Hand-over after the visit to the sample-prep lab

The customer stores, mixes and spins down water-based nucleic-acid samples, and wants a single-use deep-well plate with 24 open square wells. They and their distributor would take 300,000 a year. Our factory cost should be €1.50 a plate or less, with the tooling written off over three years.

**Fit**
- Footprint to ANSI/SLAS 1-2004, 127.76 x 85.48 mm, with the 2.41 mm short flange of ANSI/SLAS 3-2004.
- Overall height 50 mm at most, for their stackers.
- Empty mass 95 g at most.
- Their eight-channel heads have tips 9 mm apart. Two tips must enter each well together.

**Wells**
- 7.5 mL working volume, with at least 5 mm of dry wall above it for shaking.
- The last 0.1 mL must stand at least 1.5 mm deep, so that a single tip can draw it.

**Loads**
- Centrifuge: 3,500 x g, all wells filled alike, in carriers with a plain flat floor.
- Heat sealer: 1.3 kN on the top for a few seconds. They also use adhesive film, and mats that will be made to suit our plate.
- Robot gripper: 20 N at mid-height, on the middle of the long sides. The plate may give 0.5 mm a side at most.

**Handling**
- Open plates are stacked. They must not slide off one another, and must lift apart without sticking.
- A gloved user must be able to feel which way round the plate is.

**Environment**
- Filled plates go into a -80 °C freezer. Empty ones may be autoclaved open at 121 °C for 20 minutes.
- Contact with water, ethanol and dilute bleach.
- Plates must arrive clean, with nothing on them that could spoil a nucleic-acid sample.

---

**What the spin asks for**

The centrifuge sets the structure. I expect a plate of about 84 g and mean to rate each well at 8.6 mL, so a full plate weighs 84 + 24 x 8.6 = 290 g. At 3,500 x g that is 0.290 x 9.81 x 3,500 = 10.0 kN. The sealer's 1.3 kN and the gripper's 20 N are small beside it. Water under that spin gains 0.034 MPa for each millimetre of depth.

**Grid and depth**

Two tips 9 mm apart in each well call for an 18 mm pitch. The 19.3 mm pitch of 24-well culture plates would allow bigger wells, but an eight-channel head would then put a tip 6.5 mm off centre in the outer rows. At 18 mm every tip is 4.5 mm off centre. I centre the grid on the footprint.

The mouths are 17.1 mm square, which leaves partitions 0.9 mm thick at the top. With 0.5 degrees of draft they grow to 1.5 mm near the floors. Starting at 1.5 mm would give film a wider land, but it adds about 700 mm of partition x 0.6 x 34 mm x 0.9 g/cm³ = 13 g, and 97 g breaks the mass limit.

A well 42 mm deep holds about 16.8² x 34 = 9.6 mL in its shaft and 1.1 mL in its round floor, less some 0.3 mL in the corners: 10.4 mL to the brim. At 8.6 mL the liquid stands 6.2 mm below the rim. The plate comes out 44.6 mm high. Using the full 50 mm would add roughly 1,900 mm² of wall section x 5.4 mm, or 9 g, for volume that nobody asked for.

**Floors that gather a drop and survive the spin**

A flat floor could lie directly on the carrier, but 0.1 mL spread over 16.4 mm square is only 0.4 mm deep. A round floor of 8 mm radius holds it 2.1 mm deep. It also carries pressure well: at 1.2 MPa its 1.3 mm wall sees about 1.2 x 8.65 / (2 x 1.3) = 4 MPa.

The flat walls above are harder. Take the outer wall, 1.5 mm thick, 10 mm above the edge of the round floor, where the pressure is 0.61 MPa. With sharp corners it is a strip 16.7 mm wide, and bending gives 0.61 x 16.7² / (2 x 1.5²) = 38 MPa. Polypropylene yields at about 32. So the corners start at R0.5 at the mouth and grow rounder downward, towards R1.5 between inner wells, R2.5 at an outer wall and R6 at the four corners of the block. Beside an outer wall that cuts the flat at this height to 13.5 mm, and the stress to about 25 MPa. Below it, a 15 degree funnel fills the corners and leads into the round floor.

**Getting 10 kN to the carrier**

The first layout hangs the wells from the deck and stands the plate on its flange alone. The skirt's section is about 407 x 1.3 = 530 mm², so it would carry 19 MPa. Its widest panel, some 25 mm between the last rib and the corner, buckles at about 15 MPa. That layout fails.

Instead each well stands on its own ring foot, level with the flange's underside. The ring is 12 mm across and 1.5 mm thick, 49 mm² in section. If the feet took everything, each would carry 415 N, or 8.4 MPa before bending. An R1.5 blend joins the outside of the ring to the cup. The price is that the plate needs a flat floor or a clear space below it, so a nest with a raised middle won't take it. The customer has still to be asked whether their robot or sealer has one; if so, that nest or the feet must change.

**Skirt, ribs and stacking**

A 1.3 mm skirt and deck surround the block. Sixteen ribs run from the ends of the partitions to the skirt, so a gripper's squeeze passes into the partitions. They are 0.6 mm thick at the bottom and thicken upward. Four short ribs stand in the middle of columns 2 and 5, each ending in a small arch that spreads onto both walls.

For stacking, the flange has a recess 1.3 mm deep with a 0.5 mm lead-in. It drops over the deck of the plate below with 0.5 to 0.6 mm of play a side, and the ledge under the skirt lands on that deck before any drafted walls can wedge. Plates overlap by 2.1 mm. The feet enter the mouths below, about 1.9 mm clear of the walls even with the play taken up. The main ribs would strike the rim below if they stayed full width, so under 11 mm they narrow to a foot that stands only 0.7 mm in from the skirt, level with the ledge.

The rim stands 0.8 mm above the deck, so film or a sealing head touches only the grid round the wells. A 6 mm cut at the front left corner of deck and skirt marks row D, column 1. The flange keeps its corner, so nests still find the full footprint.

**One moulding**

The cost aim rules out a well block welded into a separate frame: that means two moulds and 300,000 joints to test. One injection moulding does it all, with a straight pull and no slides. Polystyrene softens below 121 °C. Polycarbonate costs more, and at 1.2 g/cm³ the same plate would weigh 112 g. I choose natural medical-grade polypropylene.

The mould parts at the base, away from the rim. One half carries 24 polished cores and shapes the outside of the skirt; the other forms the underside. Deep walls have 0.5 degrees of draft and low steps 2 degrees, so the plate releases without a release agent. Eight hot valve gates sit in the feet of columns 2 and 5. Each feeds three wells, and there is no runner to scrap. Twenty ejector pins press on the deck, leaving marks 2.2 mm across and 0.2 mm deep, none on the rim. The delicate part of the tool is the steel between wells and skirt on the long sides, only about 2.3 mm thick at its tip.

At an estimated 45 s a cycle, 300,000 plates take 3,750 hours, so a single-cavity mould is enough. There are no bought parts and no assembly. Plates are moulded in a clean room, cooled on a flat bed, inspected, leak-tested with air, stacked and bagged.

**Check against the brief**

- **Footprint and flange:** met, 127.76 x 85.48 mm and 2.41 mm.
- **Height:** met, 44.6 mm.
- **Mass:** met, 84 g.
- **Two tips a well:** met. The round floor is 1.4 mm higher under each of the pair than at the centre, so the last drop needs a single central tip.
- **Volume:** met, 8.6 mL with 6.2 mm of dry wall.
- **Last 0.1 mL:** met, 2.1 mm deep.
- **Spin at 3,500 x g:** to be tested. The strip sum gives 25 MPa against a yield of about 32, without creep. I aim to rate the plate at 4,000 x g if tests allow. By the same sum, liquid of 1.2 g/mL passes yield at that speed, and one full well among empty ones does so even at 3,500 x g: 0.61 x 14.6² / (2 x 1.32²) = 37 MPa in its partitions. Unless the outer walls and the partitions are thickened, the instructions must rule out both.
- **Sealer:** met on cold figures. 1,300 N on about 1,130 mm² of rim is 1.2 MPa, and a 0.9 mm partition buckles near 15. Sealing hot is to be tested, and so is the hold of adhesive film and mats on the 0.9 mm partitions.
- **Gripper:** met by calculation. Even if an 18 mm skirt panel hinges at its ribs, 20 N bends it about 0.017 x 20 x 18² / 305 = 0.36 mm, where 305 N·mm is the bending stiffness of a 1.3 mm sheet.
- **Stacking:** met for open plates. On a sealed plate the next one stands on its feet, on the film, and the recess doesn't engage, so such stacks need a rack or guides.
- **Way round:** met by the cut corner.
- **Freezer and autoclave:** to be tested. Frozen, 8.6 mL swells to about 9.4 and still fits, but polypropylene is brittle at -80 °C. Warping at 121 °C needs a trial.
- **Liquids and cleanliness:** met for the three liquids, which polypropylene withstands; cleanliness is to be tested on bagged plates.
- **Cost:** not costed. The single piece, the straight pull, the runnerless mould and the plain resin serve it. Before release, resin, machine time, clean-room work and the mould's price spread over 900,000 plates must be added up against the €1.50.

design.py (build123d, millimetres) builds the pieces and their assembly, and ends with product, the parts list, where each made piece names the folder of its shop programs. Its other words: bodies: what moves as one, the first standing still; order: each copy with the way it comes from, and how far; carries: the load of its use; yearly: how many are made in a year; spec: the ratings, loads, sizes and flows of such a product.

FILE: design.py
"""24-well square deep-well plate, 8.6 mL a well: one moulding of natural polypropylene."""
from math import cos, radians, sin, tan

from build123d import *


LENGTH, WIDTH, HEIGHT = 127.76, 85.48, 44.6  # ANSI/SLAS 1-2004 footprint
FLANGE_H, FLANGE_R = 2.41, 2  # ANSI/SLAS 3-2004 short flange
FLANGE_WALL, RECESS_H, LEAD_IN = 1.5, 1.3, 0.5  # recess that stacks over an open plate's deck
WALL = 1.3  # skirt, deck and floors
DRAFT, STEP_DRAFT = 0.5, 2  # deep walls (a partition grows from 0.9 to 1.5) and low steps
CORNER_R, INSIDE_R, EDGE_R, ROOT_R = 1, 0.5, 0.3, 0.25

DECK_L, DECK_W = 123.6, 81.2
CUT_CORNER = 6  # marks row D, column 1
SKIRT_R = 2  # inside the skirt's corners, which keep the flange from spreading
RIM_H, RIM_W = 0.8, 1.5  # sealing land for film, foil or mat

COLUMNS, ROWS, PITCH = 6, 4, 18  # twice the 9 mm channel pitch of ANSI/SLAS 4-2004
MOUTH = 17.1
WELL_DEPTH, FLOOR_R = 42, 8  # U-bottom; 8.6 mL stands 6.2 below the rim
FUNNEL, BLEND_R = 15, 0.9  # half angle and edge blend of the cone from the square bore to the round floor
HAUNCH_R = (1.5, 2.5, 6)  # a well's corner grows to this at floor level, where 0, 1 or 2 outer walls meet
RATED_ML = 8.6
FOOT_D, FOOT_T, FOOT_R = 12, 1.5, 1.5  # a ring stands each well on the flat floor of a centrifuge's carrier

RIB_T, SHORT_RIB_T = 0.6, 0.9  # at their lower ends
SHORT_RIB_Z, SHORT_ARCH_R = 14, 1.6  # an arch spreads its end onto both walls
RIB_REACH, RIB_ROOT_Z = 5, 17  # a rib runs on into the valley between two cups
RIB_FOOT, RIB_KNEE_Z, RIB_KNEE_R = 1, 11, 8  # below that it narrows to a stacking foot
MARK_D, MARK_DEPTH = 2.2, 0.2  # ejector marks
MARK_X, MARK_FRONT_Y, MARK_BACK_Y, MARK_SIDE_Y = 59, -35, 37.5, 39

DECK_Z = HEIGHT - RIM_H
CUP_Z = HEIGHT - WELL_DEPTH + FLOOR_R
BLOCK_L = (COLUMNS - 1) * PITCH + MOUTH + 2 * RIM_W
BLOCK_W = (ROWS - 1) * PITCH + MOUTH + 2 * RIM_W
WELLS = GridLocations(PITCH, PITCH, COLUMNS, ROWS).local_locations
PARTITIONS_X = [(i - COLUMNS / 2) * PITCH for i in range(1, COLUMNS)]
PARTITIONS_Y = [(i - ROWS / 2) * PITCH for i in range(1, ROWS)]
SHORT_RIBS_X = [-1.5 * PITCH, 1.5 * PITCH]  # middle of columns 2 and 5
MARKS = [(x, y) for x in (-MARK_X, MARK_X) for y in (MARK_FRONT_Y, *PARTITIONS_Y, MARK_BACK_Y)]
MARKS += [(x, y) for x in PARTITIONS_X for y in (-MARK_SIDE_Y, MARK_SIDE_Y)]


def cup(radius):
    """A round floor and its tangent funnel, out past the corners of a well and up to the rim."""
    slope, reach = radians(FUNNEL), 0.8 * PITCH
    bottom = (0, CUP_Z - radius)
    tangent = (radius * cos(slope), CUP_Z - radius * sin(slope))
    shoulder = (reach, tangent[1] + (reach - tangent[0]) / tan(slope))
    with BuildPart() as body:
        with BuildSketch(Plane.XZ):
            with BuildLine():
                TangentArc(bottom, tangent, tangent=(1, 0))
                Polyline(tangent, shoulder, (reach, HEIGHT), (0, HEIGHT), bottom)
            make_face()
        revolve(axis=Axis.Z)
    return body.part


def well(place):
    """The room inside the well at that place. Its corners grow rounder where spun liquid presses harder."""
    depth = WELL_DEPTH + WALL
    side = MOUTH - 2 * depth * tan(radians(DRAFT))
    with BuildPart() as room:
        with BuildSketch(Plane.XY.offset(HEIGHT)):
            RectangleRounded(MOUTH, MOUTH, INSIDE_R)
        with BuildSketch(Plane.XY.offset(HEIGHT - depth)) as bore:
            Rectangle(side, side)
            for corner in GridLocations(PITCH, PITCH, 2, 2).local_locations:
                x, y, _ = (place * corner).position
                outer_walls = (x not in PARTITIONS_X) + (y not in PARTITIONS_Y)
                fillet(bore.vertices().sort_by_distance(corner.position)[0], HAUNCH_R[outer_walls])
        loft(ruled=True)
        add(cup(FLOOR_R), mode=Mode.INTERSECT)
        fillet(room.edges(Select.NEW).filter_by_position(Axis.Z, CUP_Z - WALL, DECK_Z), BLEND_R)
    return place * room.part


def footed_cup():
    """The outside of one well's floor, on its ring foot."""
    with BuildPart() as body:
        with BuildSketch():
            Circle(FOOT_D / 2)
            Circle(FOOT_D / 2 - FOOT_T, mode=Mode.SUBTRACT)
        extrude(amount=FLOOR_R)
        draft(body.faces().filter_by(GeomType.CYLINDER), Plane.XY, -STEP_DRAFT)
        add(cup(FLOOR_R + WALL))
        inner_root, outer_root = body.edges(Select.NEW).filter_by(GeomType.CIRCLE).sort_by(SortBy.RADIUS)
        fillet(outer_root, FOOT_R)
        fillet(inner_root, INSIDE_R)
    return body.part


def well_block():
    """The outside of all the wells, with rounded valleys under the partitions and the sealing rim on top."""
    partitions = [Plane.YZ.offset(x) for x in PARTITIONS_X] + [Plane.ZX.offset(y) for y in PARTITIONS_Y]
    with BuildPart() as block:
        with Locations(WELLS):
            add(footed_cup())
        with BuildSketch(Plane.XY.offset(DECK_Z)) as outline:
            RectangleRounded(BLOCK_L, BLOCK_W, CORNER_R)
        extrude(amount=-HEIGHT, taper=DRAFT, mode=Mode.INTERSECT)
        valleys = [edge for plane in partitions for edge in block.edges().filter_by(GeomType.HYPERBOLA)
                   if plane.contains(edge.center())]
        fillet(valleys, INSIDE_R)
        extrude(outline.sketch, amount=RIM_H, taper=STEP_DRAFT)
    return block.part


def skirt(inset, corner_r):
    """The drafted body from the recess up to the deck, inset from its outer faces."""
    with BuildPart() as body:
        with BuildSketch(Plane.XY.offset(RECESS_H)) as plan:
            Rectangle(DECK_L, DECK_W)
            chamfer(plan.vertices().group_by(Axis.X)[0].sort_by(Axis.Y)[0], CUT_CORNER)
            offset(amount=-inset, kind=Kind.INTERSECTION)
        extrude(amount=DECK_Z - RECESS_H - inset)
        draft(body.faces().filter_by(Axis.Z, reverse=True), Plane.XY.offset(DECK_Z), DRAFT)
        fillet(body.edges().group_by(Axis.Z)[1], corner_r)
        fillet(body.edges().group_by(Axis.Z)[-1], EDGE_R)
    return body.part


def rib(block_span, deck_span, short=False):
    """A tapered rib along +X, from within the wells' wall to within the skirt."""
    inner = block_span / 2 - (WALL / 2 if short else RIB_REACH)
    outer, top = (deck_span - WALL) / 2, DECK_Z - WALL / 2
    thickness, end_z = (SHORT_RIB_T, SHORT_RIB_Z) if short else (RIB_T, RECESS_H)
    foot = outer - RIB_FOOT
    knee = foot - (RIB_KNEE_Z - end_z) * tan(radians(STEP_DRAFT))
    free_edge = [(inner, end_z)] if short else [(inner, RIB_ROOT_Z), (knee, RIB_KNEE_Z), (foot, end_z)]
    with BuildPart() as web:
        with BuildSketch(Plane.XZ) as side:
            Polygon((inner, top), *free_edge, (outer, end_z), (outer, top), align=None)
            if short:
                with Locations(((block_span + deck_span) / 4 - WALL / 2, end_z)):
                    Circle(SHORT_ARCH_R, mode=Mode.SUBTRACT)
            else:
                fillet(side.vertices().sort_by_distance((knee, RIB_KNEE_Z))[0], RIB_KNEE_R)
        extrude(amount=thickness / 2, both=True)
        draft(web.faces().filter_by(Axis.Y), Plane.XY.offset(end_z), -DRAFT)
    return web.part


def ribs():
    """A rib at each end of each partition, and two short ones on each long side."""
    with BuildPart() as webs:
        with Locations([Location((0, y), turn) for y in PARTITIONS_Y for turn in (0, 180)]):
            add(rib(BLOCK_L, DECK_L))
        with Locations([Location((x, 0), turn) for x in PARTITIONS_X for turn in (90, 270)]):
            add(rib(BLOCK_W, DECK_W))
        with Locations([Location((x, 0), turn) for x in SHORT_RIBS_X for turn in (90, 270)]):
            add(rib(BLOCK_W, DECK_W, short=True))
    return webs.part


def make_plate():
    with BuildPart() as plate:
        # Flange, skirt and deck
        with BuildSketch() as footprint:
            RectangleRounded(LENGTH, WIDTH, FLANGE_R)
        extrude(amount=FLANGE_H, taper=STEP_DRAFT)
        fillet(plate.edges().group_by(Axis.Z)[-1], EDGE_R)
        add(skirt(0, CORNER_R))
        fillet(plate.edges(Select.NEW), EDGE_R)

        # Hollow underside and stacking recess
        add(skirt(WALL, SKIRT_R), mode=Mode.SUBTRACT)
        with BuildSketch():
            offset(footprint.sketch, -FLANGE_WALL)
        extrude(amount=RECESS_H, taper=STEP_DRAFT, mode=Mode.SUBTRACT)
        fillet(plate.edges(Select.LAST).group_by(Axis.Z)[-1].sort_by(SortBy.LENGTH)[-1], EDGE_R)
        chamfer(plate.faces().sort_by(Axis.Z)[0].inner_wires()[0].edges(), LEAD_IN)

        # Wells, joined to the deck and tied to the skirt
        add(well_block())
        fillet(plate.edges(Select.NEW), EDGE_R)
        add(ribs())
        above_arches = SHORT_RIB_Z + SHORT_ARCH_R - ROOT_R
        fillet(plate.edges(Select.NEW).filter_by_position(Axis.Z, above_arches, HEIGHT), ROOT_R)
        add([well(place) for place in WELLS], mode=Mode.SUBTRACT)

        # Ejector marks
        with BuildSketch(Plane.XY.offset(DECK_Z)):
            with Locations(MARKS):
                Circle(MARK_D / 2)
        extrude(amount=-MARK_DEPTH, mode=Mode.SUBTRACT)
    return plate.part


if __name__ == "__main__":
    assembly = Compound(children=[
        Location() * make_plate(),  # Plate-1
    ])

GRAMS = 84  # worked out from this design
EMPTY_N = round(GRAMS * 9.81e-3, 1)
FULL_N = round((GRAMS + COLUMNS * ROWS * RATED_ML) * 9.81e-3, 1)
GRIP = {"grip": "Plate-1", "at": [0, -DECK_W / 2, HEIGHT / 2]}
PEEL = [[1 + i * PITCH / 2, 6 if i % 2 else 15] for i in range(2 * COLUMNS + 1)]  # a peak at each cross wall

product = {
    "name": "24-well square deep-well plate, 8.6 mL",
    "yearly": 300000,
    "pieces": {"Plate": {"folder": "plate", "material": "PP medical", "finish": "translucent white plastic"}},
    "bodies": {"plate": ["Plate-1"]},
    "order": [{"put": ["Plate-1"]}],
    "carries": [{"on": ["Plate-1"], "newtons": 1470}],  # a heat sealer's flat head on the whole rim, for seconds
    "spec": {
        "size": [LENGTH, WIDTH, HEIGHT],
        "grams": GRAMS,
        "mates": [["Plate-1", "SBS plate"], ["Plate-1", "SBS top"]],
        "wetted": ["Plate-1"],
        "meets": ["water", "ethanol", "bleach", "autoclave"],
        "range_c": [-80, 121],
        "rcf": 4000,
        "loads": [{"on": "Plate-1", "newtons": 25, "way": [0, 1, 0], "at": GRIP["at"]}],  # a gripper's jaw
        "acts": [
            {"act": "lift", "mate": "bench", "from": 0, "to": 50, **GRIP, "by": ["weight"],
             "curve": [[0, 0], [0.5, EMPTY_N], [50, EMPTY_N]], "source": "worked"},
            {"act": "plate grip", "mate": "gripper", "from": 0, "to": 0.1, **GRIP, "by": ["skirt and ribs"],
             "curve": [[0, 0], [0.1, 20]], "source": "worked"},
            {"act": "plate in nest", "mate": "SBS nest", "from": 0, "to": 5, **GRIP, "by": ["nest spring"],
             "curve": [[0, 0], [2.5, 0], [3.5, 4], [5, 3]], "source": "usual value"},
            {"act": "pipette into a well", "mate": "tip 1000", "from": 0, "to": WELL_DEPTH - 2, "hold": "Plate-1",
             "at": [-PITCH / 2, -PITCH / 2, HEIGHT], "by": ["liquid"],
             "curve": [[0, 0], [WELL_DEPTH - 2, 0.01]], "source": "worked"},
            # The curve is the force down on the rim, not the force along the stroke
            {"act": "press film on", "mate": "sealing film", "from": 0, "to": BLOCK_L, "hold": "Plate-1",
             "at": [-BLOCK_L / 2, 0, HEIGHT], "by": ["adhesive"],
             "curve": [[0, 0], [2, 20], [BLOCK_L - 2, 20], [BLOCK_L, 0]], "source": "usual value"},
            {"act": "carry when full", "mate": "bench", "from": 0, "to": 50, **GRIP, "by": ["weight", "liquid"],
             "curve": [[0, 0], [0.5, FULL_N], [50, FULL_N]], "source": "worked"},
            {"act": "seal peel", "mate": "sealing film", "from": 0, "to": BLOCK_L, "hold": "Plate-1",
             "at": [-BLOCK_L / 2, -BLOCK_W / 2, HEIGHT], "by": ["adhesive"],
             "curve": [[0, 0], *PEEL, [BLOCK_L, 0]], "source": "usual value"},
        ],
    },
}
